Hospitals need to disinfect emptied patient rooms, theatres and bathrooms between patients, without staff wiping every surface or standing in ultraviolet light. They need a mobile robot that drives itself from spot to spot in a closed room and irradiates it all round with UV-C lamps at 254 nm.

It works indoors on smooth floors, over door sills and ramps, and is wiped with disinfectant. It must notice people's legs all round while it drives, and put the lamps out if anybody comes near or a sensor fails. A stop button must be within easy reach. Staff must be able to push a stopped robot aside, and hospital technicians change lamps on the ward. The operator's 7 inch tablet (190 x 120 x 10 mm) travels on the robot. Panel controls fit 22.3 mm holes to IEC 60947-5-1.

| Target | Value |
|---|---|
| Yearly volume | 300 |
| Cost to build | at most €16,000 |
| All tooling together | at most €60,000 |
| Width | at most 720 mm |
| Height | at most 1,900 mm |
| Circle needed to turn round | at most 1.3 m |
| Mass | at most 160 kg |
| Speed | at least 1.2 m/s |
| Ramp | 1:12, to climb and to hold |
| Door sill | 12 mm |
| Height lit directly | at least from 0.75 to 1.4 m above the floor |
| Lamp supply | 48 V, 1,400 W, for 2.25 h |
| Recharge | at most 5 h, 230 V by an IEC 60320 C13 lead |
| Push at the top of the light source | 200 N, rearward or sideways, without damage |

---

**What the room asks of the robot**

The lamps set the size. 1,400 W for 2.25 h is 3.15 kWh, so the lamp battery is heavy and bulky. The light must also start near bed height and end near head height. The floor sets the drive. At 140 kg the robot weighs 1,373 N. A 1:12 ramp takes 114 N, and rolling at 2% another 27 N, so the wheels must push with 141 N. The third case is a person who shoves the top of the tower with 200 N.

**A fixed tower of light**

A telescopic mast would make the robot low for doors, but 1,900 mm of height leaves room for lamps that simply stand there. A flat panel of lamps lights only one side, so each spot would need two exposures. I choose eight lamps of 150 W on a circle of 262 mm, lit from 668 to 1,590 mm.

Between them stands an octagonal column, 112 mm across flats, with one polished flat behind each lamp. It is both reflector and mast. As an aluminium extrusion it gets its screw ports from the die. The lamps have all four pins at the lower end, so no lamp lead climbs the tower. Only the cap's sensor cables run up inside the column.

A 200 N push at 1,620 mm bends the column's foot at 540 mm with 216 N m. In the 2.5 mm wall that is about 10 MPa, and about three times that at the edge of the cable hole, against a yield of some 170 MPa. Each M8 screw on the pulled side carries some 1.7 kN (216 N m / 65 mm / 2), while its 19 mm of thread in the aluminium bears over 15 kN.

**Two batteries on two floors**

One battery for everything would be simpler, but lamps that drain it would strand the robot in the room. Driving therefore has its own 24 V, 40 Ah pack. The lamps have 48 V, 75 Ah, which is 3.6 kWh. An inverter turns that into 230 V for four ordinary twin ballasts.

The lamp pack would sit best at floor level. It measures 410 x 300 mm, though, and the two motor lines leave only 25 mm between them at the middle. So it stands on a steel deck at 350 mm. A hat-shaped frame of 6 mm steel bridges it and carries the tower. The price is a higher mass centre.

**Turning round in 1.3 m**

Drive wheels at one end would be easy to package. But even an 800 mm body with its axle 100 mm from the rear would need a circle of at least 1.4 m. With the two drive wheels near the middle and a caster at each corner, the farthest point, the left front scanner's hood, sweeps 565 mm. That makes 1.13 m.

**Keeping the drive wheels on the floor**

Six wheels on a rigid frame fail at a sill. With the front casters 12 mm up, the frame lifts the drive wheels about 6 mm off the floor. So each side has a rocker that carries one gearmotor, its wheel and the rear caster. Both swing 4.5 degrees each way on a common 20 mm shaft, with rubber buffers at the ends. The drive wheels then follow the floor at least 16 mm above or below the line of the casters.

A coil spring of 12.6 N/mm, fitted 16 mm short, presses each rocker's nose down with 200 N. The drive wheels then carry about 57% of the weight, an estimate to be confirmed on scales.

**Motor, gears and axle**

Each 250 W motor gives 0.8 N m. Through 12.25 to 1 at 94% that is 9 N m at the wheel, so two wheels of 125 mm push with 288 N against the 141 N needed. At 1.5 m/s the motor turns at 2,800 rpm, within its 3,000.

A single stage with an 18-tooth pinion of module 1 would need a gear of 222 mm, which reaches below the floor. Two stages of 18 and 63 teeth fit, and put motor and axle in line. The gears are hobbed and case hardened.

The hub is dished over the gear case's snout. The outboard bearing then sits 15 mm from the tread's middle, with 33 mm between the bearings. On a level floor it carries 48/33 of a wheel load of about 390 N, so 570 N, against a static rating of 3,250 N.

The motor's 1 N m brake holds 392 N over both wheels, against 114 N on the ramp. A latching switch feeds the brakes from the battery through its own fuse and the motor controller, so a stopped robot can be pushed even with the isolator off.

**Seeing people**

Two safety laser scanners hang at opposite corners, each with 270 degrees of view. They look out through a slot 37 mm high between skirt and covers. Four thermal sensors in the cap watch for people while the lamps burn. Their contacts lie in series on two test-pulsed channels, so a dead sensor or a broken wire also puts the lamps out. A stop button on the nose alone would leave a person behind the robot to reach 0.83 m past the tower. A second one therefore sits behind the tower, 0.22 m in from the rear edge. It is in the shell, not in the housing, so the housing still comes off without a plug to pull. The two lie in series, and either drops both contactors.

**Covers and steelwork chosen to save tooling**

Injection tools for covers of this size would consume the €60,000 on their own. At 300 a year I vacuum form the five covers in ABS and paint them. That asks for draft (at least 3 degrees), round corners and a trim cut or drilled hole for every opening. Fixing lugs can't be formed in, so they are printed in ABS and cemented inside.

The mass limit allows a steel chassis, which costs less than aluminium. Laser-cut S235 of 2 and 3 mm is bent where needed, welded and powder coated. The rocker arms are 8 mm plate. Gear cases are milled, and axles and shafts turned. The top seal and the air baffle are cut on steel-rule dies. Only small pieces need closed moulds: corner caps, tyres and lamp retainers. Casters, motors, brakes, batteries, scanners, ballasts and controllers are bought.

**Cables and air**

Most of the long looms are tied to slots cut in the sheets. On each unit, plugs of unlike voltage are of unlike kinds. The mains lead enters at the rear, and its earth has its own screw on the chassis. Two fans draw air from the scanner slot and drive it past ballasts, battery and inverter to the nose. A rubber baffle round the deck stops it from short-circuiting.

**Building and servicing it**

The chassis is set down over shaft and rockers as one unit, and two plates keep the shaft in its slots. Then come skirt, electronics, deck, lamp battery, tower and shell. The charger and the rear housing follow from behind, and the battery drawer from the front. Lamps and cap go on last.

A lamp comes out with the cap on: slacken its clamp, push it up 14 mm, swing its foot out and draw it down. The drive battery slides out forward once the nose skirt is off. The charger slides out to the rear once the housing is off.

**Check against the brief**

- Volume: the processes suit 300 a year.
- Cost and tooling: not costed. Formed covers, laser-cut steel and standard ballasts serve both, but whether they keep within €16,000 and €60,000 must be worked out from quotes before release.
- Width: met, 649 mm over hood and skirt. The side feet called for below may stand out past the skirt, but must stay within the 720 mm.
- Height: met, 1,710 mm.
- Turning circle: met, 1.13 m.
- Mass: met by estimate, 140 kg; to be weighed.
- Speed: met, 1.5 m/s.
- Ramp: met for climbing (288 N against 141 N) and holding (392 N against 114 N). The tyres need a friction of only 0.18 for it (141 N / 780 N).
- Sill: missed from a standstill. The drive wheels would need a friction of 0.73 (tan 36 degrees) on a 12 mm edge. With a run-up of 0.3 to 0.5 m/s it should pass; to be tested. High sills at full speed would overload the casters. The drive software must therefore take sills at 0.5 m/s at most, and back off for a fresh run-up if the robot has stopped against one.
- Height lit: met, 668 to 1,590 mm.
- Lamp supply: met with a new battery, 3.15 of 3.6 kWh. It falls short once 12.5% of the capacity has gone. The computer must therefore be programmed to work out the capacity from the charge and current that the pack reports, and to call for a new pack at 90%, which is 3.24 kWh.
- Recharge: 75 Ah / 19 A and 40 Ah / 10 A give about 4 h before the final taper; to be tested.
- Push of 200 N: missed sideways, because a free-standing robot may tip first. Rearward it is to be tested, as there too little is in hand against tipping. The column and its screws hold; the frame under them is to be tested. Before release the chassis must get rigid feet at both sides and the rear that catch a tipping robot, far enough out for the 200 N and clear of sills and ramps. Their reach and their gap to the floor have still to be worked out together, because a wider gap lets the robot lean further, and gather more speed, before they catch it.
- Tablet: met, the recess has a floor of 198 x 126 mm.
- Controls and inlet: met, 22.3 mm holes and a C14 inlet.
- Stop button: met behind the tower, about 0.66 m up. Missed on the nose, about 0.55 m up, where ISO 13850 advises 0.6 to 1.7 m: that button must be raised by at least 50 mm.
- Legs all round, pushing by hand, disinfectant: to be tested.
- Lamp change on the ward: to be tested. The cap stays on, but a lamp pushed up 14 mm clears its socket by only 1 mm. The rearmost lamp's foot, 26 mm across, must also come down in the 45 mm between collar and rear stop button.
- Lamps out for people or a failed sensor: to be tested.

Two weak spots call for those feet: with its casters turned inward, a free-standing robot tips sideways somewhere between 140 and 190 N (1,373 N x 163 to 222 / 1,620), depending on how casters and drive wheels share the load. The rocker springs let the front casters lift at a rearward push of about 110 N, by estimate. I accept that the lamp battery can only be changed in a workshop, with shell and tower off. How long the paint and the stop buttons last under UV-C is to be tested, above all the rear button, so close to the lamps. A hasty hand on that button may also strike the rearmost lamp, whose glass stands only 66 mm ahead of it; this too is to be tested. The model still lacks the feet and the raised nose button.

design.py (build123d, millimetres) builds the pieces and their assembly, and ends with product, the parts list, where each made piece names the folder of its shop programs. Part 1 of 4:

FILE: design.py
"""UV-C disinfection mobile robot: a six-wheel base, a power deck and a tower of eight lamps. The sloping nose points to -x."""
import functools
import math
from collections import namedtuple

from build123d import *


LOW = (Align.CENTER, Align.CENTER, Align.MIN)
HIGH = (Align.CENTER, Align.CENTER, Align.MAX)
SIDES = (-1, 1)  # left, right


def tan(angle):
    return math.tan(math.radians(angle))


def cos(angle):
    return math.cos(math.radians(angle))


def sin(angle):
    return math.sin(math.radians(angle))


def polar(r, angle):
    return r * cos(angle), r * sin(angle)


# ---- Covers
WALL, WALL_SCATTER, PAINT_T = 3, 0.1, 0.06  # formed ABS, and its paint
SKIRT_Z, SLOT_Z, COVER_Z = 50, 175, 212  # skirt edge; lower and upper edge of the scanner slot
SKIRT_REAR, SKIRT_HALF, SKIRT_FRONT, SKIRT_R, SKIRT_EDGE_R, SKIRT_DRAFT = 446, 315, -348, 68, 14, 3
ARCH_X, ARCH_Z, ARCH_R = -230, 152, 42  # caster arch
NOSE_X, NOSE_HALF, NOSE_R, NOSE_BACK, NOSE_END = -470, 226, 150, -362, 176  # its ends stand 9 clear of the swivelling tyres
NOSE_NOTCH = (144, 62)  # hand opening at the battery isolator, wide and high
HOUSING_REAR, HOUSING_HALF, HOUSING_FRONT, HOUSING_TOP, HOUSING_R, HOUSING_EDGE_R = 416, 288, -175, 550, 24, 9
SIDE_DRAFT, REAR_DRAFT, HOOD_DRAFT = 6, 3, 5
SHELL_CENTRES, SHELL_HALF, SHELL_EDGE_R = (-165, 30), 295, 10  # the shell's plan is a slot
SHELL_BEVEL = (24, 15)  # round its top edge: across the top, down the wall
CROWN_X, CROWN_Z, CROWN_R = 215, 626, 1800  # its top is part of a ball
COLLAR_TOP, COLLAR_R, COLLAR_SLOPE, COLLAR_FLARE, COLLAR_HOLE = 636, 160, 24, 220, 305
SWEEP = [(-58, COVER_Z), (-166, 494), (118, 557)]  # the shell's diagonal side edge
SWEEP_R = 36
HOOD_TOP, HOOD_R, HOOD_EDGE_R = 338, 68, 12
FRONT_SCANNER, REAR_SCANNER = (-405, -266), (376, 246)
HOOD_FLANK = [(10, REAR_SCANNER[1] + HOOD_R), (-70, 270)]  # the rear hood runs straight along the right side, so that it slides past its scanner
HOUSING_SLIDE = 350  # the housing is the service cover: it is drawn back so far from under the shell, and lifted off
TRAY_X, TRAY, TRAY_DEEP, TRAY_DRAFT = -278, (126, 198), 13, 12  # recess for the operator's 7 inch tablet; TRAY is its floor
STOP_AT, REAR_STOP_AT, BUTTON_AT = (-380, 0), (225, 0), (-312, 127)  # the rear stop leaves room for a lamp's foot behind the collar
BUTTON_HOLE = 22.3  # IEC 60947-5-1 panel hole
CAMERA_NOTCH = (84, 38)  # wide and high
HOUSING_OPENING = 225  # radius of the opening under the shell
TOP_SEAL_T, TOP_SEAL_HALF, COLLAR_SEAL_T = 10, 238, 5  # sponge under the shell's rear edge and inside its collar, each squeezed by 30%
SKIRT_WINDOWS = [(-182, 140, 34, 38), (0, 147, 40, 8), (161, 131, 26, 8)]  # y, z, wide, high: for an IEC 60320 C13 plug and two range sensors
ROUTED_R = 3.5  # least inside corner of a trim cut
CAP_Z, CAP_TOP, CAP_R, CAP_WALL, CAP_DRAFT, CAP_SLANT = 1620, 1710, 153, 2.5, 3, 7
EYE_Z, EYE_D = 1637, 14  # cap camera
SENSOR_Z, SENSOR_D, SENSOR_LENS, SENSOR_ANGLES = 1650, 18, 12, (52, 128, 232, 308)  # the person sensors' lenses stand out past the cap's rim
SENSOR_DIP, SENSOR_KEY = 30, 4  # each lens looks down by this angle, so that the fields meet all round the body; a key under the barrel clocks it
CAP_SCREW_Z, CAP_SCREW_X, CAP_SEAM = 1665, 5.5, (2, 36)  # a pair of screws on each side, over a seam of that width and height
CAP_BEVEL, CAP_FLAT = 24, (127, 140)  # a quarter of the depth that the bevel is drawn to, before the cap's side trims it; half axes of the top

# ---- Fasteners
CLEAR = {3: 3.4, 4: 4.5, 5: 5.5, 6: 6.6, 8: 9}
PITCH = {3: 0.5, 4: 0.7, 5: 0.8, 6: 1, 8: 1.25, 12: 1.75}
TAP_DRILL = {3: 2.5, 4: 3.3, 5: 4.2, 6: 5, 8: 6.8, 12: 10.2}
RUN_OUT = 2  # pitches that a blind hole is drilled past its thread
CAP_HEAD = {3: (5.5, 2.5), 4: (7, 3), 5: (8.5, 4), 6: (10, 5), 8: (13, 6)}  # ISO 4762: head, key
CLINCH = {4: (5.4, 7.9, 2), 5: (6.4, 8.7, 2), 6: (8.7, 11, 4)}  # self-clinching nuts: hole, body, height
BUTTON_HEAD = {3: (5.7, 2), 4: (7.6, 2.5), 5: (9.5, 3), 6: (10.5, 4)}  # ISO 7380

# ---- Running gear
WHEEL_D, WHEEL_W, TREAD = 125, 32, 6
AXLE_X, AXLE_Z, TRACK = 15, WHEEL_D / 2, 444
CASTER_X, CASTER_Y, CASTER_H, CASTER_TRAIL, CASTER_STEM = (-318, 300), 203, 155, 40, 12
CASTERS = [(x, s * CASTER_Y) for x in CASTER_X for s in SIDES]
CASTER_TURN = (112, 70, 0, 0)
PIVOT_X, PIVOT_Z, PIVOT_D, PIVOT_PLAY = 170, 100, 20, 0.04  # rocker shaft, H8/f7
SWING = 4.5
PIVOT_SLOT, PIVOT_BOLTS = PIVOT_D + 0.3, [(28, -42), (56, -10)]  # the shaft lies in a slot of each wall, and a plate keeps it there
BOSS_D, BOSS_Y, BOSS_L, BUSH_D, BUSH_L, BUSH_FLANGE = 40, 99.5, 134, 23, 20, 1.5
THRUST_T, SHIM_T = 3, 1  # the shim is picked to leave 0.25 of end play
PIVOT_CLIP_Y, PIVOT_END_Y, PIVOT_GROOVE = 239.2, 306, (19, 1.3)  # DIN 471 20 x 1.2; the shaft's ends back the skirt
ARM_Y, ARM_T = 180, 8
BUFFER_X, BUFFER_D, BUFFER_TIP, BUFFER_H, STRIKER = (0, 266), 25, 22, 10, (36, 26)
# A spring of 12.6 N/mm presses each rocker's nose down with 200 N (35 to 370 over the swing): the drive wheels carry 57% of the weight
SPRING_X, SPRING_Y, SPRING_D, SPRING_WIRE, SPRING_COILS, SPRING_FREE, SPRING_FITTED = 0, 148, 30, 3.5, 6.5, 72, 56
SPRINGS = [(SPRING_X, s * SPRING_Y) for s in SIDES]
GUIDE_D, GUIDE_H, GUIDE_FLANGE, GUIDE_LEAD, SEAT_W = 22, 12, (32, 3), 2, 36
PAD, PAD_Y = (50, 56, 15), 198
TAIL_ROOT, TAIL_R, PAD_PLAY = (210, 140), 30, 0.2  # the arm's tail runs down to the pad's underside; the pad lies in its notch and is welded all round

# ---- Gearmotor. Its z runs outward from the robot's middle plane, along the axle
MODULE, PINION_TEETH, GEAR_TEETH, BACKLASH = 1, 18, 63, 0.08
STAGE = GEAR_TEETH / PINION_TEETH  # twice: 12.25 to 1
LAY_X = -MODULE * (PINION_TEETH + GEAR_TEETH) / 2
CASE, CASE_R, CASE_Z, CASE_FLOOR, POCKET_R, SNOUT_D, SNOUT_Z = (128, 82), 10, 131, 165, 34.5, 46, 220
GASKET_T, LID_T = 0.5, 12
LID_Z = CASE_Z - GASKET_T - LID_T
MOTOR_D, MOTOR_L, MOTOR_FLANGE, MOTOR_BOLT, MOTOR_PILOT, MOTOR_SHAFT, MOTOR_KEY = 72, 60, 7, 31, 30, 8, 2
BRAKE_Z, BRAKE_D, BRAKE_L, BRAKE_PCD, BRAKE_THREAD = LID_Z - MOTOR_L, 56, 29, 48, 7
BRAKE_SLEEVE, BRAKE_PILOT = 5.5, 1  # the brake is bolted steel to steel through three sleeves, whose ends sit in the motor's end shield
BRAKE_BOLTS = [polar(BRAKE_PCD / 2, a) for a in (60, 180, 300)]
ENCODER_FOOT, ENCODER_PILOT, ENCODER_BOLTS = 4, (28, 1.5), [(0, s * 23) for s in SIDES]  # the encoder has its own pilot and screws in the brake's back
THROUGH_BOLTS = [(MOTOR_BOLT, s * MOTOR_BOLT) for s in SIDES]
FLANGE_BOLTS = [(-MOTOR_BOLT, s * MOTOR_BOLT) for s in SIDES]
LID_BOLTS = [(LAY_X - MOTOR_BOLT, s * MOTOR_BOLT) for s in SIDES]
CASE_THREAD, DOWELS, DOWEL_D, DOWEL_DEEP = 12, [(37, 19), (LAY_X - 37, -19)], 4, 8
AXLE_BEARING, LAY_BEARING = (17, 35, 10), (8, 22, 7)  # 6003 and 608: bore, outside, width
AXLE_JOURNAL, LAY_JOURNAL = [bore + 0.005 for bore, _, _ in (AXLE_BEARING, LAY_BEARING)]  # about k5
LAY_NOSE = LAY_BEARING[0] - 0.01  # about g5: this end of the layshaft slides into the bearing behind the output gear
AXLE_SEAT, LAY_SEAT = [outside + 0.01 for _, outside, _ in (AXLE_BEARING, LAY_BEARING)]  # about H7: the outer rings slide in by hand
BEARING_Z, LAY_RELIEF = (169, 202), 18
GROOVE_Z = BEARING_Z[0] - 0.2  # the axle's bearings float between shoulder and circlip
BORE_GROOVE, AXLE_GROOVE = (37, 1.6), (16.2, 1.1)  # DIN 472 35 x 1.5, DIN 471 17 x 1
SEAL = (22, 32, 7)  # DIN 3760
PINION_Z, PINION_W, FIRST_Z, FIRST_W, FIRST_BORE, OUTPUT_Z, OUTPUT_W = 132, 13, 133, 12, 12, 149, 14
LAY_Z, LAY_SHOULDER, LAY_TEETH_END = CASE_Z - GASKET_T - LAY_BEARING[2], 130.8, 163.5
AXLE_D, AXLE_ENDS, AXLE_THREAD = AXLE_BEARING[0], (146, 245.5), 15
HUB_Z, HUB_L, HUB_RECESS = (TRACK - WHEEL_W) / 2, 24, 97
HUB_DISH, HUB_BOSS = 16, 34  # the hub is dished over the case's snout, so the outboard bearing stands close to the tread's middle
HUB_END = HUB_DISH + HUB_L
AXLE_KEYS, LAY_KEY = [(156, 5, 12), (234, 5, 20)], (139, 4, 10)  # DIN 6885 A: middle, width, length
KEY_DEPTH = {2: (1.2, 1), 4: (2.5, 1.8), 5: (3, 2.3)}  # in the shaft, in the hub
SLIP, LEAD_IN = 0.02, 0.5  # play of keyed hubs, and the first gear's interference; chamfers
Ring = namedtuple("Ring", "bore d length edge")
INNER_SPACER = Ring(AXLE_D + 0.1, SEAL[0], BEARING_Z[1] - BEARING_Z[0] - AXLE_BEARING[2], 0.3)
SEAL_SLEEVE = Ring(AXLE_D + 0.1, SEAL[0], HUB_Z + HUB_DISH - BEARING_Z[1] - AXLE_BEARING[2], LEAD_IN)

# ---- Chassis
SHEET, THIN = 3, 2
BAY_X, BAY_HALF, BAY_BOTTOM, BAY_FLOOR = (-355, 335), 95, 45, 121
WALL_WINDOWS, WINDOW_Z = [(-300, -130), (-115, 115), (130, 290)], (240, 322)
FLOOR_WINDOWS = [(98, 64, 164), (235, 150, 80)]  # x, long, wide: motor cables, air for the charger
# The drive battery rides in a drawer: with the nose skirt off, three plugs pulled and two screws out, it slides forward under the caster beam
PARTITION_X, LEDGE_W, DRAWER_X, DRAWER_Z, DRAWER_PLAY = -40, 16, (-425, -42), BAY_BOTTOM + SHEET + THIN, 0.5
DRAWER_HALF, DRAWER_FRONT, DRAWER_SIDE, DRAWER_BOLT = BAY_HALF - SHEET - DRAWER_PLAY, 64, 26, (-387, 63)
# The charger rides on a sled: with the housing off, its plugs pulled and two screws out, it slides out to the rear under the deck
SLED_X, SLED_Z, SLED_LIP, SLED_BOLTS, BULKHEAD_TOP = 132, 246, 26, [(-26, 228), (54, 228)], 237
CROSSBAR_X, CROSSBAR_Z, CROSSBAR_TIES, CROSSBAR_TIE_Z = 121, (230, 282), (-50, 0, 50), 266
TONGUE, TONGUE_PLAY = (16, 50), 1  # long, wide: it holds down the far end of drawer and sled
BRIDGE_X, BRIDGE_Z = (-266, 26), 226  # carries the cables that cross the bay
SHELF_Z, SHELF_X, SHELF_HALF, SHELF_LIP, SHELF_GAP = 218, (-385, 362), 234, 41, 1
SHELF_LANDS, LAND_L, LAND_PLAY = (-122, 122), 14, 0.1  # short lands centre the shelf where the walls can spring; the weld bridges the gap elsewhere
SEAT_Z = SHELF_Z - SHEET - SPRING_FITTED - 2 * GUIDE_FLANGE[1]  # top of a rocker's spring seat
GUSSET_X, GUSSET_Y, GUSSET_TIP = 42, 168, 8  # a gusset each side of a rocker spring carries its thrust from the shelf into the wall
SIDE_LIP_X, END_LIP_HALF = (-320, 305), 165
BEAM = (50, 456, 15)
POST, POSTS = 20, [(x, s * (BAY_HALF + 10)) for x in (-325, 315) for s in SIDES]
POST_THREAD, COUNTERSINK = 14, 13.44  # ISO 10642 M6
DECK_Z, DECK_T, DECK_HALF, DECK_REAR = 350, 5, 264, 390
DECK_WAYS, DECK_WAY_D = [(-212, -192), (190, -192)], 50  # cable ways
LUG_R, LUG = 256, (24, 16)  # cover bolts from the middle; a lug's width and height
HOUSING_LUGS = [Pos(x, 0, DECK_Z) * Rot(0, 0, 90 * s) * Pos(LUG_R, 0) for x in (-120, 280) for s in SIDES]
SHELL_LUGS = [Pos(SHELL_CENTRES[0], 0, DECK_Z) * Rot(0, 0, a) * Pos(LUG_R, 0) for a in (97, 162, 198, 263)]
COVER_BOLT_L = 143  # 10 of its hexagon stand in the scanner slot, above the scan plane, where a spanner turns it
BAFFLE_T, BAFFLE_LAP, BAFFLE_HOLE = 2, 20, 8.6  # its holes grip the housing's bolts, so that they stay when undone
STAY_X, STAY_Z, STAY_GAP = -95, (60, 158), 3  # ribs that take a kick on the skirts
SKIRT_BOLTS = [(x, s * 222) for x in (-150, 200) for s in SIDES] + [(350, s * 135) for s in SIDES]
NOSE_BOLTS = [(-372, s * 120) for s in SIDES]
SCANNER_WELL, KEY_HOLE = 98, 15  # openings in the skirt's top: for the rear scanner, and to pass the cover bolts in their socket wrench
SKIRT_TAB = 9  # from a screw to its tab's edge
PANEL_X, PANEL_Z, PANEL_LIP, PANEL_HALF = 433, 168, 50, 206
INLET_CUT, RANGER_CUT = (27.5, 32), (22, 10)  # IEC 60320 C14 with fuse drawer
ISOLATOR_Z, ISOLATOR_BOLTS = 82, [(s * 24, 0) for s in SIDES]
RELEASE_Y, FUSE_Y, FUSE_D = -52, 52, 12  # brake release switch and its fuse, beside the isolator
SOUNDER_AT = (-270, 178)  # x, z: it sounds into the left caster arch
MAINS_WAY = (-55, 146)
BAND_Z, BAND, BAND_WALL, TAPE_T = 194, (30, 10), 2, 0.8  # light band: high, deep
SIDE_FEEDS, END_FEEDS, FEED_D = (-285, 50), (-105, 105), 14  # holes for the light strips' sockets
SCANNER_BACK, SCANNER_FOOT = 55, 106
SCANNERS = [Pos(*FRONT_SCANNER, COVER_Z) * Rot(0, 0, 225), Pos(*REAR_SCANNER, COVER_Z) * Rot(0, 0, 45)]
SCANNER_BOLTS = [(s * 28, z) for s in SIDES for z in (30, 55)]
SCANNER_FEET = [(-SCANNER_FOOT, s * 24) for s in SIDES]
SCANNER_PLUGS = [(-SCANNER_BACK - 4, s * 17, 88) for s in SIDES]
CORNERS = [Pos(330, -197, SHELF_Z) * Rot(0, 0, -39), Pos(-349, 196, SHELF_Z) * Rot(0, 0, 137)]
CORNER_R, CORNER_TIP, CORNER_Z, CORNER_DRAFT, CORNER_BOLTS = 45, 27, BAND_Z - BAND[0] / 2 - SHELF_Z, 3, [(-12, s * 18) for s in SIDES]
CAMERA_X, CAMERA_Z, CAMERA, CAMERA_BOLT = -434, 236, (24, 80, 24), 22.5
CAMERA_FEET = [(-367, s * 20) for s in SIDES]

# ---- Upper frame and tower
FRAME_X, FRAME_HALF, FRAME_TOP, FRAME_FOOT, FRAME_T = 190, 150, 540, 32, 6
FRAME_BOLTS = [(s * (FRAME_X + 21), y) for s in SIDES for y in (-130, 0, 130)]
COLUMN_AF, COLUMN_WALL, COLUMN_TOP, COLUMN_THREAD, COLUMN_WAY = 112, 2.5, 1618, 24, (585, 25)
COLUMN_BOLTS, COLUMN_BOSS, COLUMN_CORE = [polar(46, 45 + 90 * k) for k in range(4)], 17, 6.8
PLATE_D, PLATE_T = 298, 5
PLATE_Z, HEAD_Z = COLLAR_TOP - PLATE_T, COLUMN_TOP + PLATE_T
PILLARS = [polar(92, 22.5 + 90 * k) for k in range(4)]
LAMP_COUNT, LAMP_CIRCLE, LAMP_D, LAMP_END_D = 8, 262, 25, 26
# A lamp is changed with the cap on: slacken its clamp, push it up 14, swing its foot out past the collar and draw it down
LAMP_Z, LIT_Z, LAMP_HOLE = (644, 1609), (668, 1590), 29
LAMPS = [Rot(0, 0, 360 / LAMP_COUNT * k) * Pos(LAMP_CIRCLE / 2, 0) for k in range(LAMP_COUNT)]
LAMP_PINS = [(x * 3.2, y * 4) for x in SIDES for y in SIDES]  # G10q base
HOLDER_D, HOLDER_H, HOLDER_EAR, HOLDER_BOLTS, HOLDER_GRIP = 34, 14, 4, [(0, s * 23) for s in SIDES], 0.4
RETAINER_H, CLAMP_W, CLAMP_T = 19, 7, 0.6
LIMITER_D, LIMITER_FLANGE = 5, (9, 1.5)  # steel sleeves through the retainers' soft ears
CAP_SIDES, CAP_BRACKET_W, CAP_BRACKET_H, CAP_BRACKET_FEET = (270, 90), 22, 41, [(88, 0), (108, 0)]
FANS, FAN, FAN_H, FAN_BORE, FAN_PITCH = [(275, s * 198) for s in SIDES], 80, 25, 76.4, 71.5
GUARD_BAR, GUARD_PITCH, GUARD_BARS = 5, 13, 5  # finger guard under each fan
FAN_BOLTS = [(x + i * FAN_PITCH / 2, y + j * FAN_PITCH / 2) for x, y in FANS for i in SIDES for j in SIDES]
LEGEND_D, LEGEND_T = 50, 1

# ---- Boards and bought electrical units
BOARD_T, BOARD_LIFT, BOARD_R, BOARD_HOLE = 1.6, 8, 3, 3.2
Board = namedtuple("Board", "at size holes")
MAIN_BOARD = Board((92, -156, SHELF_Z), (150, 96), [(x, y) for x in (-70, 0, 70) for y in (-43, 43)])
CAP_BOARD = Board((80, 0, HEAD_Z), (50, 70), [(x, y) for x in (-20, 20) for y in (-30, 30)])
FOOT_T, SOCKET_H, STUD_H = 3, 4, 5
SOCKETS = {"USB-A": (13, 6), "micro USB": (7.5, 2.5), "RJ45": (11.9, 7), "XT30": (10.6, 5.6), "XT60": (13.8, 6.4), "MR60": (20, 9), "Mini-Fit 1x3": (14.2, 5.8), "Mini-Fit 2x2": (10, 10),
           "JST PH 3": (8, 4.8), "JST GH 6": (9.5, 4.6), **{f"Micro-Fit 2x{n}": (3 * n + 1.5, 8) for n in range(1, 7)},
           **{f"JST XH {n}": (2.5 * n + 3, 6.5) for n in (2, 3)}, **{f"JST XA {n}": (2.5 * n + 3, 7) for n in range(2, 6)}}
# A unit is a case with a foot at each end of its length; ports on one face: kind, x, y. Ports of unlike voltage or duty take unlike plugs
Unit = namedtuple("Unit", "at turn size screw ports face", defaults=["top"])
DRIVE_BATTERY = Unit((-202, 0, DRAWER_Z), 0, (284, 170, 100), 5, {"+": ("stud", -45, 32), "-": ("stud", 45, 32), "charge": ("XT30", 70, 82)}, "front")
CHARGER = Unit((232, 14, SLED_Z), 0, (164, 130, 86), 5, {"ac": ("Mini-Fit 1x3", 40, 30), "24": ("XT30", -66, 20), "48": ("XT60", -46, 42), "idle": ("JST XH 2", -70, 42)}, "left")
DISCONNECT = Unit((-220, 35, BRIDGE_Z), 0, (56, 42, 32), 4, {"in": ("stud", -17, 0), "out": ("stud", 17, 0), "return": ("JST XA 2", 0, 13)})
FUSE_BLOCK = Unit((-190, 165, SHELF_Z), 0, (84, 90, 32), 4, {"in": ("stud", -26, -28), "-in": ("stud", 8, -28), "drive": ("stud", 28, -5), "-out": ("stud", 28, 32), "aux": ("Mini-Fit 2x2", -24, 24), "logic": ("Micro-Fit 2x2", -32, -2)})
DRIVE_CONTACTOR = Unit((-65, 160, SHELF_Z), 0, (56, 42, 50), 4, {"in": ("stud", -17, 0), "out": ("stud", 17, 0), "coil": ("Micro-Fit 2x2", 0, -13)})
MOTOR_CONTROLLER = Unit((108, 160, SHELF_Z), 0, (150, 108, 30), 4, {
    "+": ("stud", -62, 0), "-": ("stud", -62, 37), "usb": ("USB-A", -58, -38), "safety": ("Micro-Fit 2x6", -38, 6), "logic": ("Micro-Fit 2x2", 62, -34),
    "motor 1": ("MR60", -22, 32), "brake 1": ("Micro-Fit 2x1", 4, 32), "encoder 1": ("Micro-Fit 2x4", 26, 32),
    "motor 2": ("MR60", -32, -22), "brake 2": ("Micro-Fit 2x1", -8, -30), "encoder 2": ("Micro-Fit 2x4", 12, -22)})
SAFETY_CONTROLLER = Unit((-222, -156, SHELF_Z), 0, (84, 104, 40), 4, {
    "front": ("Micro-Fit 2x4", -22, -16), "rear": ("Micro-Fit 2x5", -22, 34), "board": ("Mini-Fit 2x2", 28, 14), "drive": ("Micro-Fit 2x6", 27, 40), "drive coil": ("JST XA 4", 2, 40),
    "lamp coil": ("JST XA 5", 24, -24), "inverter": ("JST XA 2", -4, -42), "cap": ("Micro-Fit 2x3", 14, -42), "can": ("JST XA 3", 30, -8), "stop": ("Micro-Fit 2x2", 0, -6), "reset": ("Micro-Fit 2x1", 0, 12),
    "sounder": ("JST XH 2", -28, 9)})
COMPUTER = Unit((-88, -160, SHELF_Z), 0, (120, 116, 36), 4, {
    "dc": ("Micro-Fit 2x1", 46, 6), "serial": ("JST XH 3", 46, -16), "lan": ("RJ45", 42, -44), "drive": ("USB-A", 20, 44), "depth": ("USB-A", -12, 44), "cap": ("USB-A", -42, -44), "can": ("Micro-Fit 2x2", -46, -18)})
ROUTER = Unit((220, -158, SHELF_Z), 90, (84, 74, 26), 4, {"dc": ("Micro-Fit 2x1", 6, 24), "lan": ("RJ45", -28, 12), "front": ("RJ45", 26, 8), "rear": ("RJ45", 26, -20)})
LAMP_BATTERY = Unit((0, 0, DECK_Z), 90, (410, 300, 156), 5, {"+": ("stud", 182, 80), "-": ("stud", -172, 125), "charge": ("XT60", -182, -118), "can": ("Micro-Fit 2x2", -192, 95)})
LAMP_FUSE = Unit((-196, 196, DECK_Z), 90, (56, 28, 45), 4, {"in": ("stud", 17, 0), "out": ("stud", -17, 0)})
LAMP_CONTACTOR = Unit((-282, 179, DECK_Z), 180, *DRIVE_CONTACTOR[2:])
INVERTER = Unit((-298, 0, DECK_Z), 90, (250, 132, 70), 4, {"+": ("stud", 100, 40), "-": ("stud", -105, -30), "enable": ("JST XH 2", -112, 2), **{f"ac {k + 1}": ("Mini-Fit 1x3", x, -30) for k, x in enumerate((-70, -45, 45, 70))}})
BALLASTS = [Unit((246 + 39 * k, 0, DECK_Z), 90, (270, 34, 80), 4, {"ac": ("Mini-Fit 1x3", 0, 0), "a": ("Mini-Fit 2x2", -100, 0), "b": ("Mini-Fit 2x2", 100, 0), "lit": ("JST XH 2", -124, 0)}) for k in range(4)]
BAY_UNITS = [DRIVE_BATTERY, CHARGER]
SHELF_UNITS = [FUSE_BLOCK, DRIVE_CONTACTOR, MOTOR_CONTROLLER, SAFETY_CONTROLLER, COMPUTER, ROUTER]
DECK_UNITS = [LAMP_FUSE, LAMP_CONTACTOR, INVERTER, *BALLASTS]
MOTOR_LEADS = {"motor": (42, 70), "brake": (BRAKE_D / 2, 42), "encoder": (18, 20)}  # x and z where each lead leaves a gearmotor
ISOLATOR_DEEP, ISOLATOR_STUD, INLET_DEEP, RANGER_DEEP, SOCKET_TAIL, EYE_DEEP = 34, 16, 24, 14, 14, 20
INLET_PINS = {"L": (-7, 3), "N": (7, 3), "PE": (0, 7)}
INLET_TAIL, STRIP_SOCKET, FUSE_DEEP, SOUNDER_DEEP = 8, 7, 26, 40
STOP_DEEP, STOP_TRAVEL, BUTTON_DEEP, BUTTON_TRAVEL = 47, 5, 30, 3
CAMERA_PORT_Z = 240
EARTHS = {"floor": (250, -68, BAY_FLOOR), "shelf": (275, -213, SHELF_Z), "deck": (208, -239, DECK_Z), "frame": (165, -85, FRAME_TOP)}
SHELF_WAYS, SHELF_WAY_D = [(312, -140), (1, -210)], 20
TIE_SLOT, TIE_BRIDGE = (8, 5), 6
LINTEL_SLOTS, LINTEL_PITCH, LINTEL_Z = 19, 30, 330  # tie slots over the side walls' windows
TIES = {  # name: the sheet, the middle of the bundle, its heading
    "return": ("Shelf-1", (-58, 205, SHELF_Z + 3), 0),
    "depth": ("Shelf-1", (-352, -138, SHELF_Z + 2.5), 135),
    "tail": ("Shelf-1", (284, -160, SHELF_Z + 2), 30),
    "mains": ("Rear panel-1", (396, -120, PANEL_Z - THIN - 3.5), 110),
    "earth": ("Bay floor-1", (292, -68, BAY_FLOOR + 3.5), 180),
    **{name: ("Bay bridge-1", (x, y, BRIDGE_Z + d / 2), heading) for name, (x, y, heading, d) in {
        "safety 0": (-148, -50, 45, 5), "safety 1": (-85, 0, 35, 5), "safety 2": (-12, 62, 50, 5), "supply 0": (-72, 55, 305, 7), "supply 1": (0, -48, 305, 7),
        "drive coil 0": (-180, -55, 55, 3.8), "drive coil 1": (-112, 45, 60, 3.8), "usb": (8, 22, 62, 4), "minus": (-232, 74, 0, 5.6), "sounder": (-250, -62, 280, 3)}.items()},
    "range far": ("Rear panel-1", (388, 90, PANEL_Z - THIN - 1.5), 270),
    "range near": ("Rear panel-1", (380, -35, PANEL_Z - THIN - 2), 250),
    **{f"{name} {k}": ("Deck-1", (x, y, DECK_Z + 2), 90) for name, x in (("coil", -168), ("fan", 168)) for k, y in enumerate((-120, 0, 120))},
    **{f"link {s}": ("Shelf-1", (-296, s * 160, SHELF_Z - SHEET - 1.6), 90 - 40 * s) for s in SIDES},
    **{f"sensor {s}": ("Upper lamp plate-1", (30, s * 92, HEAD_Z + 1.8), 0) for s in SIDES},
    "eye foot": ("Tower frame-1", (-110, -135, FRAME_TOP + 2.5), 10),
    "cap foot": ("Tower frame-1", (-140, -112, FRAME_TOP + 2.5), 20),
    "eye head": ("Upper lamp plate-1", (-26, 72, HEAD_Z + 2.5), 180),
    "cap head": ("Upper lamp plate-1", (8, -64, HEAD_Z + 2.5), 300),
    **{f"feed {s} {k}": ("Tower frame-1", (x, s * 62, FRAME_TOP - FRAME_T - 4.5), 0) for s in SIDES for k, x in enumerate((-105, 105))},
    **{f"lamps {s} {k}": ("Tower frame-1", (x, s * 112, FRAME_TOP + 3.5), 180) for s in SIDES for k, x in enumerate((150, 50, -50))}}
MOTOR_TIES, MOTOR_TIE_Z = {"motor": 82, "encoder": 112}, 180  # x on the side walls
BATTERY_TIES, BATTERY_TIE_Z = (-305, -195, -85, 25), 201


# ---- Outer bodies of the covers
def crown(x, y, sunk=0.0):
    """The plane that touches the shell's top over x, y."""
    centre = Vector(CROWN_X, 0, CROWN_Z - CROWN_R)
    up = Vector(x - CROWN_X, y, math.sqrt(CROWN_R**2 - (x - CROWN_X) ** 2 - y**2)).normalized()
    return Plane(centre + up * (CROWN_R - sunk), Vector(0, 1, 0).cross(up), up)


def drafted(corners, radii, z0, z1, draft, edge_r, inset):
    """A block over a rounded polygon that leans in from z0, with its top edge rounded; inset gives the room inside a wall."""
    with BuildSketch() as plan:
        Polygon(*corners, align=None)
        for corner, r in zip(corners, radii):
            fillet(plan.vertices().sort_by_distance(corner)[0], r)
        if inset:
            offset(amount=-inset / cos(draft))
    with BuildPart() as block:
        extrude(Pos(0, 0, z0) * plan.sketch, z1 - z0 - inset, taper=draft)
        fillet(block.edges().group_by(Axis.Z)[-1], edge_r - inset)
    return block.part


def hood(centre, ends, inset, run_out=()):
    """The bulge over a corner scanner: two faces that run from the round corner to ends, and on through run_out, into the cover's walls."""
    way = [math.degrees(math.atan2(y - centre[1], x - centre[0])) + s * math.degrees(math.acos(HOOD_R / math.dist(centre, (x, y)))) for s, (x, y) in zip((1, -1), ends)]
    half = (way[1] - way[0]) % 360 / 2
    tip = Vector(centre) + Vector(polar(HOOD_R / cos(half), way[0] + half))
    return drafted([ends[0], (tip.X, tip.Y), ends[1], *run_out, (0, 0)], [30, HOOD_R, 30, 30, 30], COVER_Z, HOOD_TOP, HOOD_DRAFT, HOOD_EDGE_R, inset)


def blended(body, bulge, r):
    """Both as one, with a blend in the hollow where they meet."""
    with BuildPart() as both:
        add(body)
        add(bulge)
        seam = [e for e in both.edges(Select.NEW) if e.bounding_box().max.Z > COVER_Z + 1]
        fillet(seam, r)
    return both.part


@functools.cache
def shell_body(inset=0):
    rise = COLLAR_TOP - COVER_Z
    with BuildPart() as collar:
        with BuildSketch(Plane.XZ) as section:
            with Locations((0, COLLAR_TOP - inset)):
                Rectangle(COLLAR_R + 90, 70, align=(Align.MIN, Align.MAX))
            with Locations(Vector(COLLAR_R, COLLAR_TOP) + Vector(polar(COLLAR_FLARE, COLLAR_SLOPE))):
                Circle(COLLAR_FLARE + inset, mode=Mode.SUBTRACT)
            fillet(section.vertices().sort_by_distance((COLLAR_R, COLLAR_TOP))[0], 8 - inset)
        revolve(axis=Axis.Z)
    with BuildPart() as tray:
        with BuildSketch(crown(TRAY_X, 0, TRAY_DEEP + inset)):
            grown = inset * tan(45 - TRAY_DRAFT / 2)
            RectangleRounded(TRAY[0] + 2 * grown, TRAY[1] + 2 * grown, 12 + grown)
        extrude(amount=TRAY_DEEP + 2, taper=-TRAY_DRAFT)
        fillet(tray.faces().sort_by(Axis(crown(TRAY_X, 0).location))[0].edges(), 3 + inset)
    with BuildPart() as body:
        with BuildSketch(Plane.XY.offset(COVER_Z)):
            with Locations((sum(SHELL_CENTRES) / 2, 0)):
                SlotCenterToCenter(SHELL_CENTRES[1] - SHELL_CENTRES[0], 2 * (SHELL_HALF - inset / cos(SIDE_DRAFT)))
        extrude(amount=rise, taper=SIDE_DRAFT)
        with Locations((CROWN_X, 0, CROWN_Z - CROWN_R)):
            Sphere(CROWN_R - inset, rotation=(90, 0, 0), mode=Mode.INTERSECT)
        top = body.faces().filter_by(GeomType.SPHERE)[0]
        chamfer(top.edges(), *(width * (1 - inset / 40) for width in SHELL_BEVEL), reference=top)
        fillet([e for e in body.faces(Select.LAST).filter_by(GeomType.BSPLINE).edges() if e.length > sum(SHELL_BEVEL)], SHELL_EDGE_R - inset)
        add(tray.part, mode=Mode.SUBTRACT)
        fillet(body.faces().filter_by(GeomType.SPHERE)[0].inner_wires()[0].edges(), 7 - inset)
    return blended(blended(body.part, collar.part, 4 + inset), hood(FRONT_SCANNER, [(-448, 50), (-20, -290)], inset), 3 + inset)


@functools.cache
def housing_body(inset=0):
    with BuildPart() as body:
        for z in (COVER_Z, HOUSING_TOP - inset):
            with BuildSketch(Plane.XY.offset(z)):
                lean = (z - COVER_Z) * tan(REAR_DRAFT) + inset
                with Locations(((HOUSING_REAR + HOUSING_FRONT - 60) / 2, 0)):
                    Rectangle(HOUSING_REAR - HOUSING_FRONT + 60 - 2 * lean, 2 * (HOUSING_HALF - (z - COVER_Z) * tan(SIDE_DRAFT) - inset))
        loft(ruled=True)
        fillet(body.edges().group_by(Axis.Z)[1], HOUSING_R - inset)
        fillet(body.edges().group_by(Axis.Z)[-1], HOUSING_EDGE_R - inset)
    return blended(body.part, hood(REAR_SCANNER, [(406, -150), HOOD_FLANK[0]], inset, HOOD_FLANK[1:]), 3 + inset)


@functools.cache
def skirt_body(inset=0):
    front = SKIRT_FRONT - 50
    corners = [(front, -SKIRT_HALF), (SKIRT_REAR, -SKIRT_HALF), (SKIRT_REAR, SKIRT_HALF), (front, SKIRT_HALF)]
    return drafted(corners, [30, SKIRT_R, SKIRT_R, 30], SKIRT_Z, SLOT_Z, SKIRT_DRAFT, SKIRT_EDGE_R, inset)


@functools.cache
def nose_body(inset=0):
    corners = [(NOSE_X, -NOSE_HALF), (-280, -NOSE_HALF), (-280, NOSE_HALF), (NOSE_X, NOSE_HALF)]
    return drafted(corners, [NOSE_R, 30, 30, NOSE_R], SKIRT_Z, SLOT_Z, SKIRT_DRAFT, SKIRT_EDGE_R, inset)


@functools.cache
def cap_body(inset=0):
    top = Plane((0, 0, CAP_TOP - CAP_Z - CAP_FLAT[0] * sin(CAP_SLANT)), (cos(CAP_SLANT), 0, sin(CAP_SLANT)), (-sin(CAP_SLANT), 0, cos(CAP_SLANT)))
    with BuildPart() as body:
        for down in (4 * CAP_BEVEL, inset):
            with BuildSketch(top.offset(-down)):
                Ellipse(*(r + down - inset / cos(45) for r in CAP_FLAT))
        loft(ruled=True)
        foot = CAP_R - inset
        Cone(foot, foot - 100 * tan(CAP_DRAFT), 100, align=LOW, rotation=(0, 0, 90), mode=Mode.INTERSECT)
        fillet([e for e in body.edges() if e.length > 100 and e.center().Z > 10], 8 - inset)
    return body.part


# ---- Places and shared features
def drive(side, z=0, x=0, y=0):
    """A place in a gearmotor's frame."""
    return Plane((AXLE_X, 0, AXLE_Z), (1, 0, 0), (0, side, 0)).location * Pos(x, y, z)


def pivot(side, y):
    return Plane((PIVOT_X, side * y, PIVOT_Z), (1, 0, 0), (0, side, 0)).location


def cap_wall(angle, z):
    """The plane that touches the cap's side."""
    out = Vector(*polar(cos(CAP_DRAFT), angle), sin(CAP_DRAFT))
    return Plane((*polar(CAP_R - (z - CAP_Z) * tan(CAP_DRAFT), angle), z), (*polar(1, angle + 90), 0), out).location


def cap_screws():
    return [cap_wall(angle, CAP_SCREW_Z) * Pos(s * CAP_SCREW_X, 0, WALL_SCATTER + PAINT_T) for angle in CAP_SIDES for s in SIDES]


def cap_posts():
    return [Rot(0, 0, angle) * Pos(*foot, HEAD_Z) for angle in CAP_SIDES for foot in CAP_BRACKET_FEET]


def seat(unit):
    return Pos(unit.at) * Rot(0, 0, unit.turn)


def port_face(unit):
    length, width, high = unit.size
    return {"top": Plane.XY.offset(high), "left": Plane.XZ.offset(width / 2), "front": Plane((-length / 2, 0, 0), (0, -1, 0), (-1, 0, 0))}[unit.face].location


def foot_holes(unit):
    length, width, _ = unit.size
    across = [s * (width / 2 - 4 * unit.screw) for s in SIDES] if width > 60 else [0]
    return [(s * (length / 2 + 1.75 * unit.screw), y) for s in SIDES for y in across]


def unit_bolts(*units):
    return [seat(unit) * Pos(x, y, FOOT_T) for unit in units for x, y in foot_holes(unit)]


def board_posts(board):
    return [Pos(board.at) * Pos(hole) for hole in board.holes]


def plan_of(places):
    return [(place.position.X, place.position.Y) for place in places]


def holes(places, d, plane=Plane.XY, depth=None):
    """Round holes square to a plane: right through, or depth deep from it."""
    with Locations(*[plane.location * Pos(place) for place in places]):
        Cylinder(d / 2, depth or 4000, align=HIGH if depth else Align.CENTER, mode=Mode.SUBTRACT)


def blind_threads(places, size, plane, depth):
    holes(places, size, plane, depth)
    holes(places, TAP_DRILL[size], plane, depth + RUN_OUT * PITCH[size])


def rod(d, z0, z1, at=(0, 0), mode=Mode.ADD):
    with Locations((*at, z0)):
        Cylinder(d / 2, z1 - z0, align=LOW, mode=mode)


def rims(part, d, *heights):
    """The round edges of that diameter at those heights."""
    return [e for e in part.edges().filter_by(GeomType.CIRCLE) if abs(2 * e.radius - d) < 1e-3 and any(abs(e.arc_center.Z - z) < 1e-3 for z in heights)]


def lip(root, out, way, length, height, t, angle=90):
    """A flange bent with an inside radius t. root: the middle of the edge, on the sheet's inner face; it leaves along out and turns to way; height is taken outside."""
    with BuildPart() as flange:
        with BuildSketch(Plane(root, out, Vector(out).cross(Vector(way)))):
            with BuildLine():
                inner, outer = CenterArc((0, t), t, -90, angle), CenterArc((0, t), 2 * t, -90, angle)
                leg = Vector(polar(height - 2 * t, angle))
                Polyline(inner @ 1, inner @ 1 + leg, outer @ 1 + leg, outer @ 1)
                Line(inner @ 0, outer @ 0)
            make_face()
        extrude(amount=length / 2, both=True)
    return flange.part


def ring(bore, d, height, edge=0.0):
    with BuildPart() as tube:
        rod(d, 0, height)
        holes([(0, 0)], bore)
        if edge:
            chamfer(tube.edges().filter_by(GeomType.CIRCLE), edge)
    return tube.part


def tie_bridge(x, y, turn, mode=Mode.SUBTRACT):
    with Locations(Location((x, y), turn)):
        with GridLocations(0, TIE_BRIDGE + TIE_SLOT[1], 1, 2):
            RectangleRounded(*TIE_SLOT, 1, mode=mode)


def tie_slots(copy):
    """A pair of slots for each cable tie on that level sheet."""
    for on, (x, y, _), turn in TIES.values():
        if on == copy:
            tie_bridge(x, y, turn)


# ---- Covers
def sweep_cut():
    """What is trimmed off the shell's sides and rear, in x and z."""
    with BuildSketch() as cut:
        below = Vector(SWEEP[0]) + (Vector(SWEEP[0]) - Vector(SWEEP[1])) / 4
        Polygon(below, (500, below.Y), (500, SWEEP[2][1]), SWEEP[2], SWEEP[1], align=None)
        fillet(cut.vertices().sort_by_distance(SWEEP[1])[0], SWEEP_R)
        fillet(cut.vertices().sort_by_distance(SWEEP[2])[0], 200)
    return cut.sketch


def control_seats():
    return [crown(*STOP_AT), crown(*REAR_STOP_AT), *(crown(BUTTON_AT[0], s * BUTTON_AT[1]) for s in SIDES)]


def make_shell():
    with BuildPart() as shell:
        add(shell_body())
        add(shell_body(WALL), mode=Mode.SUBTRACT)
        extrude(Plane.XZ * sweep_cut(), 400, both=True, mode=Mode.SUBTRACT)
        holes([(0, 0)], COLLAR_HOLE)
        with Locations((NOSE_X, 0, COVER_Z)):
            Box(80, CAMERA_NOTCH[0], 2 * CAMERA_NOTCH[1], mode=Mode.SUBTRACT)
        with Locations(*control_seats()):
            Cylinder(BUTTON_HOLE / 2, 4 * WALL, mode=Mode.SUBTRACT)
    return shell.part


def housing_opening():
    with BuildSketch() as opening:
        with Locations((SHELL_CENTRES[1] - 200, 0)):
            SlotCenterToCenter(400, 2 * HOUSING_OPENING)
    return opening.sketch


def make_housing():
    with BuildPart() as housing:
        add(housing_body())
        add(housing_body(WALL), mode=Mode.SUBTRACT)
        split(bisect_by=Plane.YZ.offset(HOUSING_FRONT))
        extrude(Pos(0, 0, HOUSING_TOP) * housing_opening(), 2 * WALL, both=True, mode=Mode.SUBTRACT)
    return housing.part


def make_top_seal():
    """Stands round the housing's opening and closes the gap under the shell"""
    with BuildPart() as seal:
        with BuildSketch():
            Circle(SHELL_HALF - (SWEEP[2][1] - COVER_Z) * tan(SIDE_DRAFT))
            Circle(HOUSING_OPENING + 1, mode=Mode.SUBTRACT)
            Rectangle(SHELL_HALF, 2 * TOP_SEAL_HALF, align=(Align.MIN, Align.CENTER), mode=Mode.INTERSECT)
        extrude(amount=TOP_SEAL_T)
    return seal.part


def skirt_opening():
    """The opening in the skirt's top, with a tab at each screw."""
    with BuildSketch() as opening:
        with Locations((SHELF_X[1] + 2, 0)):
            Rectangle(800, 2 * SHELF_HALF + 4, align=(Align.MAX, Align.CENTER))
        for x, y in SKIRT_BOLTS:
            with Locations(Location((x, y), 0 if abs(y) < END_LIP_HALF else math.copysign(90, y)) * Pos(-SKIRT_TAB, 0)):
                Rectangle(40, 30, align=(Align.MIN, Align.CENTER), mode=Mode.SUBTRACT)
        with Locations(REAR_SCANNER):
            Circle(SCANNER_WELL / 2)
        fillet(opening.vertices().filter_by(lambda v: v.X < REAR_SCANNER[0]), 6)
    return opening.sketch


def key_holes():
    return [(x, y) for x, y in plan_of(HOUSING_LUGS + SHELL_LUGS) if abs(y) > SHELF_HALF]


def arch_cut():
    with BuildSketch() as arch:
        with Locations((ARCH_X, ARCH_Z)):
            RectangleRounded(300, 300, ARCH_R, align=Align.MAX)
    return arch.sketch


def skirt_windows():
    with BuildSketch() as windows:
        for y, z, wide, high in SKIRT_WINDOWS:
            with Locations((y, z)):
                RectangleRounded(wide, high, ROUTED_R)
    return windows.sketch


def make_skirt():
    with BuildPart() as skirt:
        add(skirt_body())
        add(skirt_body(WALL), mode=Mode.SUBTRACT)
        split(bisect_by=Plane.YZ.offset(SKIRT_FRONT))
        extrude(Pos(0, 0, SLOT_Z) * skirt_opening(), 2 * WALL, both=True, mode=Mode.SUBTRACT)
        extrude(Plane.XZ * arch_cut(), 400, both=True, mode=Mode.SUBTRACT)
        extrude(Plane.YZ.offset(SKIRT_REAR) * skirt_windows(), 20, both=True, mode=Mode.SUBTRACT)
        holes(SKIRT_BOLTS, CLEAR[6])  # wide, for the plastic's growth with heat
        holes(key_holes(), KEY_HOLE)
    return skirt.part


def make_nose_skirt():
    with BuildPart() as nose:
        add(nose_body())
        add(nose_body(WALL), mode=Mode.SUBTRACT)
        with Locations((NOSE_BACK, 0, SKIRT_Z)):
            Box(200, 2 * NOSE_END, 400, align=(Align.MAX, Align.CENTER, Align.CENTER), mode=Mode.INTERSECT)
        with Locations((NOSE_X, 0, SKIRT_Z)):
            Box(60, NOSE_NOTCH[0], 2 * NOSE_NOTCH[1], mode=Mode.SUBTRACT)
        holes(NOSE_BOLTS, CLEAR[6])
    return nose.part


def cap_holes():
    """Places and diameters, in the cap's own frame."""
    keyholes = [(cap_wall(angle, SENSOR_Z) * Pos(0, y), d) for y, d in ((-SENSOR_D / 2, SENSOR_KEY), (0, SENSOR_D)) for angle in SENSOR_ANGLES]
    found = [(cap_wall(180, EYE_Z), EYE_D), *keyholes, *((place, CLEAR[3]) for place in cap_screws())]
    return [(Pos(0, 0, -CAP_Z) * place, d) for place, d in found]


def make_cap():
    with BuildPart() as cap:
        add(cap_body())
        add(cap_body(CAP_WALL), mode=Mode.SUBTRACT)
        for place, d in cap_holes():
            with Locations(place):
                Cylinder(d / 2, 4 * CAP_WALL, mode=Mode.SUBTRACT)
        with BuildSketch(Plane.XZ):
            SlotOverall(2 * CAP_SEAM[1], CAP_SEAM[0], rotation=90)
        extrude(amount=CAP_R + 1, both=True, mode=Mode.SUBTRACT)
    return cap.part


def cover_lug(room, place):
    """A block that is cemented inside a cover and takes a threaded insert"""
    with BuildPart() as lug:
        with Locations((-9, 0)):
            Box(40, *LUG, align=(Align.MIN, Align.CENTER, Align.MIN))
        fillet(lug.edges().filter_by(Axis.Z).group_by(Axis.X)[0], 5)
        add(place.inverse() * room, mode=Mode.INTERSECT)
        rod(6, 0, 12, mode=Mode.SUBTRACT)
    return lug.part


def make_housing_lug():
    return cover_lug(housing_body(WALL), HOUSING_LUGS[0])


def make_shell_lug():
    return cover_lug(shell_body(WALL), SHELL_LUGS[0])


def corner_bulge(inset):
    r, high = CORNER_R - inset, BAND[0] + 1 - inset
    with BuildPart() as bulge:
        with Locations((CORNER_TIP - CORNER_R, 0, CORNER_Z)):
            Cone(r, r - high * tan(CORNER_DRAFT), high, align=LOW, rotation=(0, 0, 180))
        fillet(bulge.edges().group_by(Axis.Z)[-1], 4 - inset)
    return bulge.part


def corner_room():
    """What lies under and behind a corner cap."""
    with BuildPart() as room:
        add(corner_bulge(FOOT_T))
        with BuildSketch(Plane.XZ):
            Polygon((-70, 0), (-70, CORNER_Z), (3 - CORNER_Z * tan(CORNER_DRAFT), CORNER_Z), (3, 0), align=None)
        extrude(amount=70, both=True)
    return room.part


def make_corner_cap():
    """Closes the light band at a corner that has no scanner."""
    with BuildPart() as corner:
        add(corner_bulge(0))
        with BuildSketch(Plane((-6.5, 0, FOOT_T))):
            RectangleRounded(25, 50, 2)
        extrude(amount=-12, taper=-CORNER_DRAFT)
        add(corner_room(), mode=Mode.SUBTRACT)
        holes(CORNER_BOLTS, CLEAR[4])
    return corner.part


def diffuser(length):
    """An opal channel along x, open toward -z."""
    with BuildPart() as channel:
        Box(length, *BAND, align=LOW)
        Box(length, BAND[0] - 2 * BAND_WALL, BAND[1] - BAND_WALL, align=LOW, mode=Mode.SUBTRACT)
    return channel.part


def make_side_diffuser():
    return diffuser(SIDE_LIP_X[1] - SIDE_LIP_X[0])


def make_end_diffuser():
    return diffuser(2 * END_LIP_HALF)


def make_stop_legend():
    return ring(BUTTON_HOLE, LEGEND_D, LEGEND_T)


# ---- Chassis
def behind_skirt(z):
    """How far a rib's edge stands in from a skirt's lower rim."""
    return WALL + STAY_GAP + (z - SKIRT_Z) * tan(SKIRT_DRAFT)

def make_side_wall():
    """Flat, with x along the robot and y upward."""
    with BuildPart() as wall:
        with BuildSketch() as outline:
            with Locations((BAY_X[0], BAY_BOTTOM)):
                RectangleRounded(BAY_X[1] - BAY_X[0], DECK_Z - DECK_T - BAY_BOTTOM, 2, align=Align.MIN)
            Polygon((BAY_X[0], BAY_BOTTOM + SHEET), (BAY_X[0], STAY_Z[1]), *[(NOSE_X + behind_skirt(z), z) for z in STAY_Z[::-1]], align=None)  # rib behind the nose skirt
            fillet(outline.vertices().sort_by(Axis.X)[:2], 4)
            with Locations((AXLE_X + 8, BAY_BOTTOM)):
                RectangleRounded(112, 138, 30, mode=Mode.SUBTRACT)  # motor arch
            with Locations((PIVOT_X, BAY_BOTTOM)):
                SlotOverall(2 * (PIVOT_Z - BAY_BOTTOM) + PIVOT_D - PIVOT_PLAY, PIVOT_SLOT, rotation=90, mode=Mode.SUBTRACT)
                RegularPolygon(PIVOT_SLOT / 2 + 4, 4, mode=Mode.SUBTRACT)  # lead-in
            with Locations((CASTER_X[0], CASTER_H + BEAM[2] / 2 - 0.1)):
                Rectangle(BEAM[0] + 0.4, BEAM[2] + 0.2, mode=Mode.SUBTRACT)
            for x0, x1 in WALL_WINDOWS:
                with Locations((x0, WINDOW_Z[0])):
                    RectangleRounded(x1 - x0, WINDOW_Z[1] - WINDOW_Z[0], 12, align=Align.MIN, mode=Mode.SUBTRACT)
            with Locations((0, LINTEL_Z)):
                with GridLocations(LINTEL_PITCH, 0, LINTEL_SLOTS, 1):
                    RectangleRounded(*TIE_SLOT, 1, mode=Mode.SUBTRACT)
            for x in MOTOR_TIES.values():
                tie_bridge(x, MOTOR_TIE_Z, 90)
            for x in BATTERY_TIES:
                tie_bridge(x, BATTERY_TIE_Z, 0)
        extrude(amount=SHEET)
        holes([DRAWER_BOLT], CLEAR[6])
        holes([SOUNDER_AT], BUTTON_HOLE)
        holes([(PIVOT_X + x, PIVOT_Z + z) for x, z in PIVOT_BOLTS], CLINCH[6][0])
    return wall.part


def make_skirt_stay():
    """Flat, with x across the robot and y upward."""
    with BuildPart() as stay:
        with BuildSketch() as outline:
            Polygon(*[(SKIRT_HALF - behind_skirt(z), z) for z in STAY_Z], *[(BAY_HALF, z) for z in STAY_Z[::-1]], align=None)
            fillet(outline.vertices().sort_by(Axis.X)[2:], 4)
            with Locations(((BAY_HALF + SKIRT_HALF) / 2, sum(STAY_Z) / 2)):
                SlotOverall(150, 44, mode=Mode.SUBTRACT)
        extrude(amount=SHEET)
    return stay.part


def make_shelf_gusset():
    """Flat, with x across the robot and y upward; its corner is cut away for the shelf's seam."""
    top = SHELF_Z - SHEET
    with BuildPart() as gusset:
        with BuildSketch():
            Polygon((BAY_HALF, BAY_FLOOR), (BAY_HALF + GUSSET_TIP, BAY_FLOOR), (GUSSET_Y, top - GUSSET_TIP), (GUSSET_Y, top), (BAY_HALF + GUSSET_TIP, top), (BAY_HALF, top - GUSSET_TIP), align=None)
        extrude(amount=SHEET)
    return gusset.part


def cross_plate(z0, z1):
    """A plate that stands between the side walls: flat, with x across the robot and y upward."""
    with BuildPart() as plate:
        with BuildSketch():
            with Locations((0, z0)):
                RectangleRounded(2 * (BAY_HALF - SHEET), z1 - z0, 2, align=(Align.CENTER, Align.MIN))
        extrude(amount=SHEET)
    return plate.part


def make_bulkhead():
    """Closes the bay's rear end, passes the mains cable and takes the sled's screws."""
    with BuildPart() as bulkhead:
        add(cross_plate(BAY_BOTTOM, BULKHEAD_TOP))
        holes([MAINS_WAY], 30)
        holes(SLED_BOLTS, CLINCH[5][0])
    return bulkhead.part


def make_bay_partition():
    """Stands between battery and motors; the drawer's tongue goes under it."""
    with BuildPart() as partition:
        add(cross_plate(BAY_BOTTOM, BAY_FLOOR))
        with BuildSketch():
            with Locations((0, DRAWER_Z + TONGUE_PLAY)):
                RectangleRounded(TONGUE[1] + 4, 20, 1, align=(Align.CENTER, Align.MAX))
        extrude(amount=SHEET, mode=Mode.SUBTRACT)
    return partition.part


def make_crossbar():
    """Carries the sled's tongue, and the cables that cross the bay ahead of the charger."""
    with BuildPart() as bar:
        add(cross_plate(*CROSSBAR_Z))
        with BuildSketch():
            with Locations((CHARGER.at[1], SLED_Z - THIN)):
                RectangleRounded(TONGUE[1] + 4, THIN + TONGUE_PLAY, 1, align=(Align.CENTER, Align.MIN))
                RectangleRounded(TONGUE[1] / 2, 8, 1, align=(Align.CENTER, Align.MIN))  # room to pierce
            for y in CROSSBAR_TIES:
                tie_bridge(y, CROSSBAR_TIE_Z, 0, Mode.ADD)
        extrude(amount=SHEET, mode=Mode.SUBTRACT)
    return bar.part


def make_bay_floor():
    with BuildPart() as floor:
        with BuildSketch():
            with Locations(((PARTITION_X + BAY_X[1]) / 2, 0)):
                RectangleRounded(BAY_X[1] - PARTITION_X - 2 * SHEET, 2 * (BAY_HALF - SHEET), 2)
            for x, long, wide in FLOOR_WINDOWS:
                with Locations((x, 0)):
                    RectangleRounded(long, wide, 10, mode=Mode.SUBTRACT)
            tie_slots("Bay floor-1")
        extrude(amount=-SHEET)
        holes([EARTHS["floor"][:2]], CLINCH[5][0])
    return floor.part


def make_bay_bridge():
    with BuildPart() as bridge:
        with BuildSketch():
            with Locations((sum(BRIDGE_X) / 2, 0)):
                RectangleRounded(BRIDGE_X[1] - BRIDGE_X[0], 2 * (BAY_HALF - SHEET), 2)
            tie_slots("Bay bridge-1")
        extrude(amount=-THIN)
        holes(plan_of(unit_bolts(DISCONNECT)), CLINCH[4][0])
    return bridge.part


def make_drawer_ledge():
    with BuildPart() as ledge:
        with BuildSketch():
            RectangleRounded(PARTITION_X - BAY_X[0] - 2 * SHEET, LEDGE_W, 2)
        extrude(amount=SHEET)
    return ledge.part


def tongued_sheet(x0, x1, wide, tongue_x):
    """The floor of drawer or sled, with a tongue at one end."""
    with BuildPart() as sheet:
        with BuildSketch():
            with Locations(((x0 + x1) / 2, 0)):
                Rectangle(x1 - x0, wide)
            with Locations((tongue_x, 0)):
                RectangleRounded(2 * TONGUE[0], TONGUE[1], 6)
        extrude(amount=-THIN)
    return sheet.part


def make_battery_drawer():
    """Its front carries the isolator, the brake release and that switch's fuse."""
    front, rear, half = DRAWER_X[0] + 2 * THIN, DRAWER_X[1], DRAWER_HALF - 2 * THIN
    with BuildPart() as drawer:
        add(tongued_sheet(front, rear, 2 * half, rear))
        add(lip((front, 0, 0), (-1, 0, 0), (0, 0, 1), 2 * half, DRAWER_FRONT, THIN))
        for s in SIDES:
            add(lip(((front + rear) / 2 + THIN, s * half, 0), (0, s, 0), (0, 0, 1), rear - front - 2 * THIN, DRAWER_SIDE, THIN))
        for y, d in ((0, 30), (RELEASE_Y, BUTTON_HOLE), (FUSE_Y, FUSE_D + 0.3), *((y, CLEAR[4]) for y, _ in ISOLATOR_BOLTS)):
            holes([(y, ISOLATOR_Z - DRAWER_Z)], d, Plane.YZ)
        holes([(DRAWER_BOLT[0], DRAWER_BOLT[1] - DRAWER_Z)], CLINCH[5][0], Plane.XZ)
        holes(plan_of(unit_bolts(DRIVE_BATTERY)), CLINCH[5][0])
    return drawer.part


def make_charger_sled():
    root, wide = BAY_X[1] - THIN, CHARGER.size[1]
    with BuildPart() as sled:
        with Locations((0, CHARGER.at[1])):
            add(tongued_sheet(SLED_X, root, wide, SLED_X))
            add(lip((root, 0, -THIN), (1, 0, 0), (0, 0, -1), wide, SLED_LIP, THIN))
        holes([(y, z - SLED_Z) for y, z in SLED_BOLTS], CLEAR[6], Plane.YZ)
        holes(plan_of(unit_bolts(CHARGER)), CLINCH[5][0])
    return sled.part


def buffer_places():
    return [(x, s * (ARM_Y + ARM_T / 2)) for s in SIDES for x in BUFFER_X]


def bracket_bolts():
    return [place * Pos(*foot, SHELF_Z - COVER_Z + SHEET) for place in SCANNERS for foot in SCANNER_FEET] + [place * Pos(*bolt, FOOT_T) for place in CORNERS for bolt in CORNER_BOLTS]


def shelf_bolts():
    return plan_of(unit_bolts(*SHELF_UNITS) + bracket_bolts()) + CAMERA_FEET


def make_shelf():
    """Carries the electronics and the scanners; its four lips carry the light band."""
    front, rear, half = SHELF_X[0] + 2 * SHEET, SHELF_X[1] - 2 * SHEET, SHELF_HALF - 2 * SHEET
    left = [(front, -END_LIP_HALF), (SIDE_LIP_X[0], -half), (SIDE_LIP_X[1], -half), (rear, -END_LIP_HALF)]
    with BuildPart() as shelf:
        with BuildSketch():
            Polygon(*left, *[(x, -y) for x, y in left[::-1]], align=None)
            with Locations((sum(BAY_X) / 2, 0)):
                Rectangle(BAY_X[1] - BAY_X[0] + 2 * SHELF_GAP, 2 * (BAY_HALF + SHELF_GAP), mode=Mode.SUBTRACT)
            with Locations(*[(x, s * (BAY_HALF + LAND_PLAY + SHELF_GAP)) for x in SHELF_LANDS for s in SIDES]):
                Rectangle(LAND_L, 2 * SHELF_GAP)
            tie_slots("Shelf-1")
        extrude(amount=-SHEET)
        for s, x in zip(SIDES, (front, rear)):
            add(lip((x, 0, -SHEET), (s, 0, 0), (0, 0, -1), 2 * END_LIP_HALF, SHELF_LIP, SHEET))
            add(lip((sum(SIDE_LIP_X) / 2, s * half, -SHEET), (0, s, 0), (0, 0, -1), SIDE_LIP_X[1] - SIDE_LIP_X[0], SHELF_LIP, SHEET))
        holes([(x, BAND_Z - SHELF_Z) for x in SIDE_FEEDS], FEED_D, Plane.XZ)
        holes([(y, BAND_Z - SHELF_Z) for y in END_FEEDS], FEED_D, Plane.YZ)
        holes(SHELF_WAYS, SHELF_WAY_D)
        holes(plan_of(board_posts(MAIN_BOARD)), 3)
        holes(shelf_bolts(), CLINCH[4][0])
        holes([*SKIRT_BOLTS, *NOSE_BOLTS, *SPRINGS, EARTHS["shelf"][:2]], CLINCH[5][0])
        holes(buffer_places(), CLINCH[6][0])
    return shelf.part


def make_rear_panel():
    root = PANEL_X - 2 * THIN
    left = [(BAY_X[1], -BAY_HALF + 10), (SHELF_X[1] + 8, -BAY_HALF + 10), (root - 20, -PANEL_HALF), (root, -PANEL_HALF)]
    with BuildPart() as panel:
        with BuildSketch():
            Polygon(*left, *[(x, -y) for x, y in left[::-1]], align=None)
            tie_slots("Rear panel-1")
        extrude(amount=-THIN)
        add(lip((root, 0, -THIN), (1, 0, 0), (0, 0, -1), 2 * PANEL_HALF, PANEL_LIP, THIN))
        for (y, z, _, _), size in zip(SKIRT_WINDOWS, (INLET_CUT, RANGER_CUT, RANGER_CUT)):
            with Locations((PANEL_X, y, z - PANEL_Z)):
                Box(4 * THIN, *size, mode=Mode.SUBTRACT)
    return panel.part


def make_caster_beam():
    with BuildPart() as beam:
        Box(*BEAM, align=LOW)
        holes([(0, s * CASTER_Y) for s in SIDES], CASTER_STEM)
    return beam.part


def make_deck_post():
    with BuildPart() as post:
        Box(POST, POST, DECK_Z - DECK_T - SHELF_Z, align=HIGH)
        blind_threads([(0, 0)], 6, Plane.XY, POST_THREAD)
    return post.part
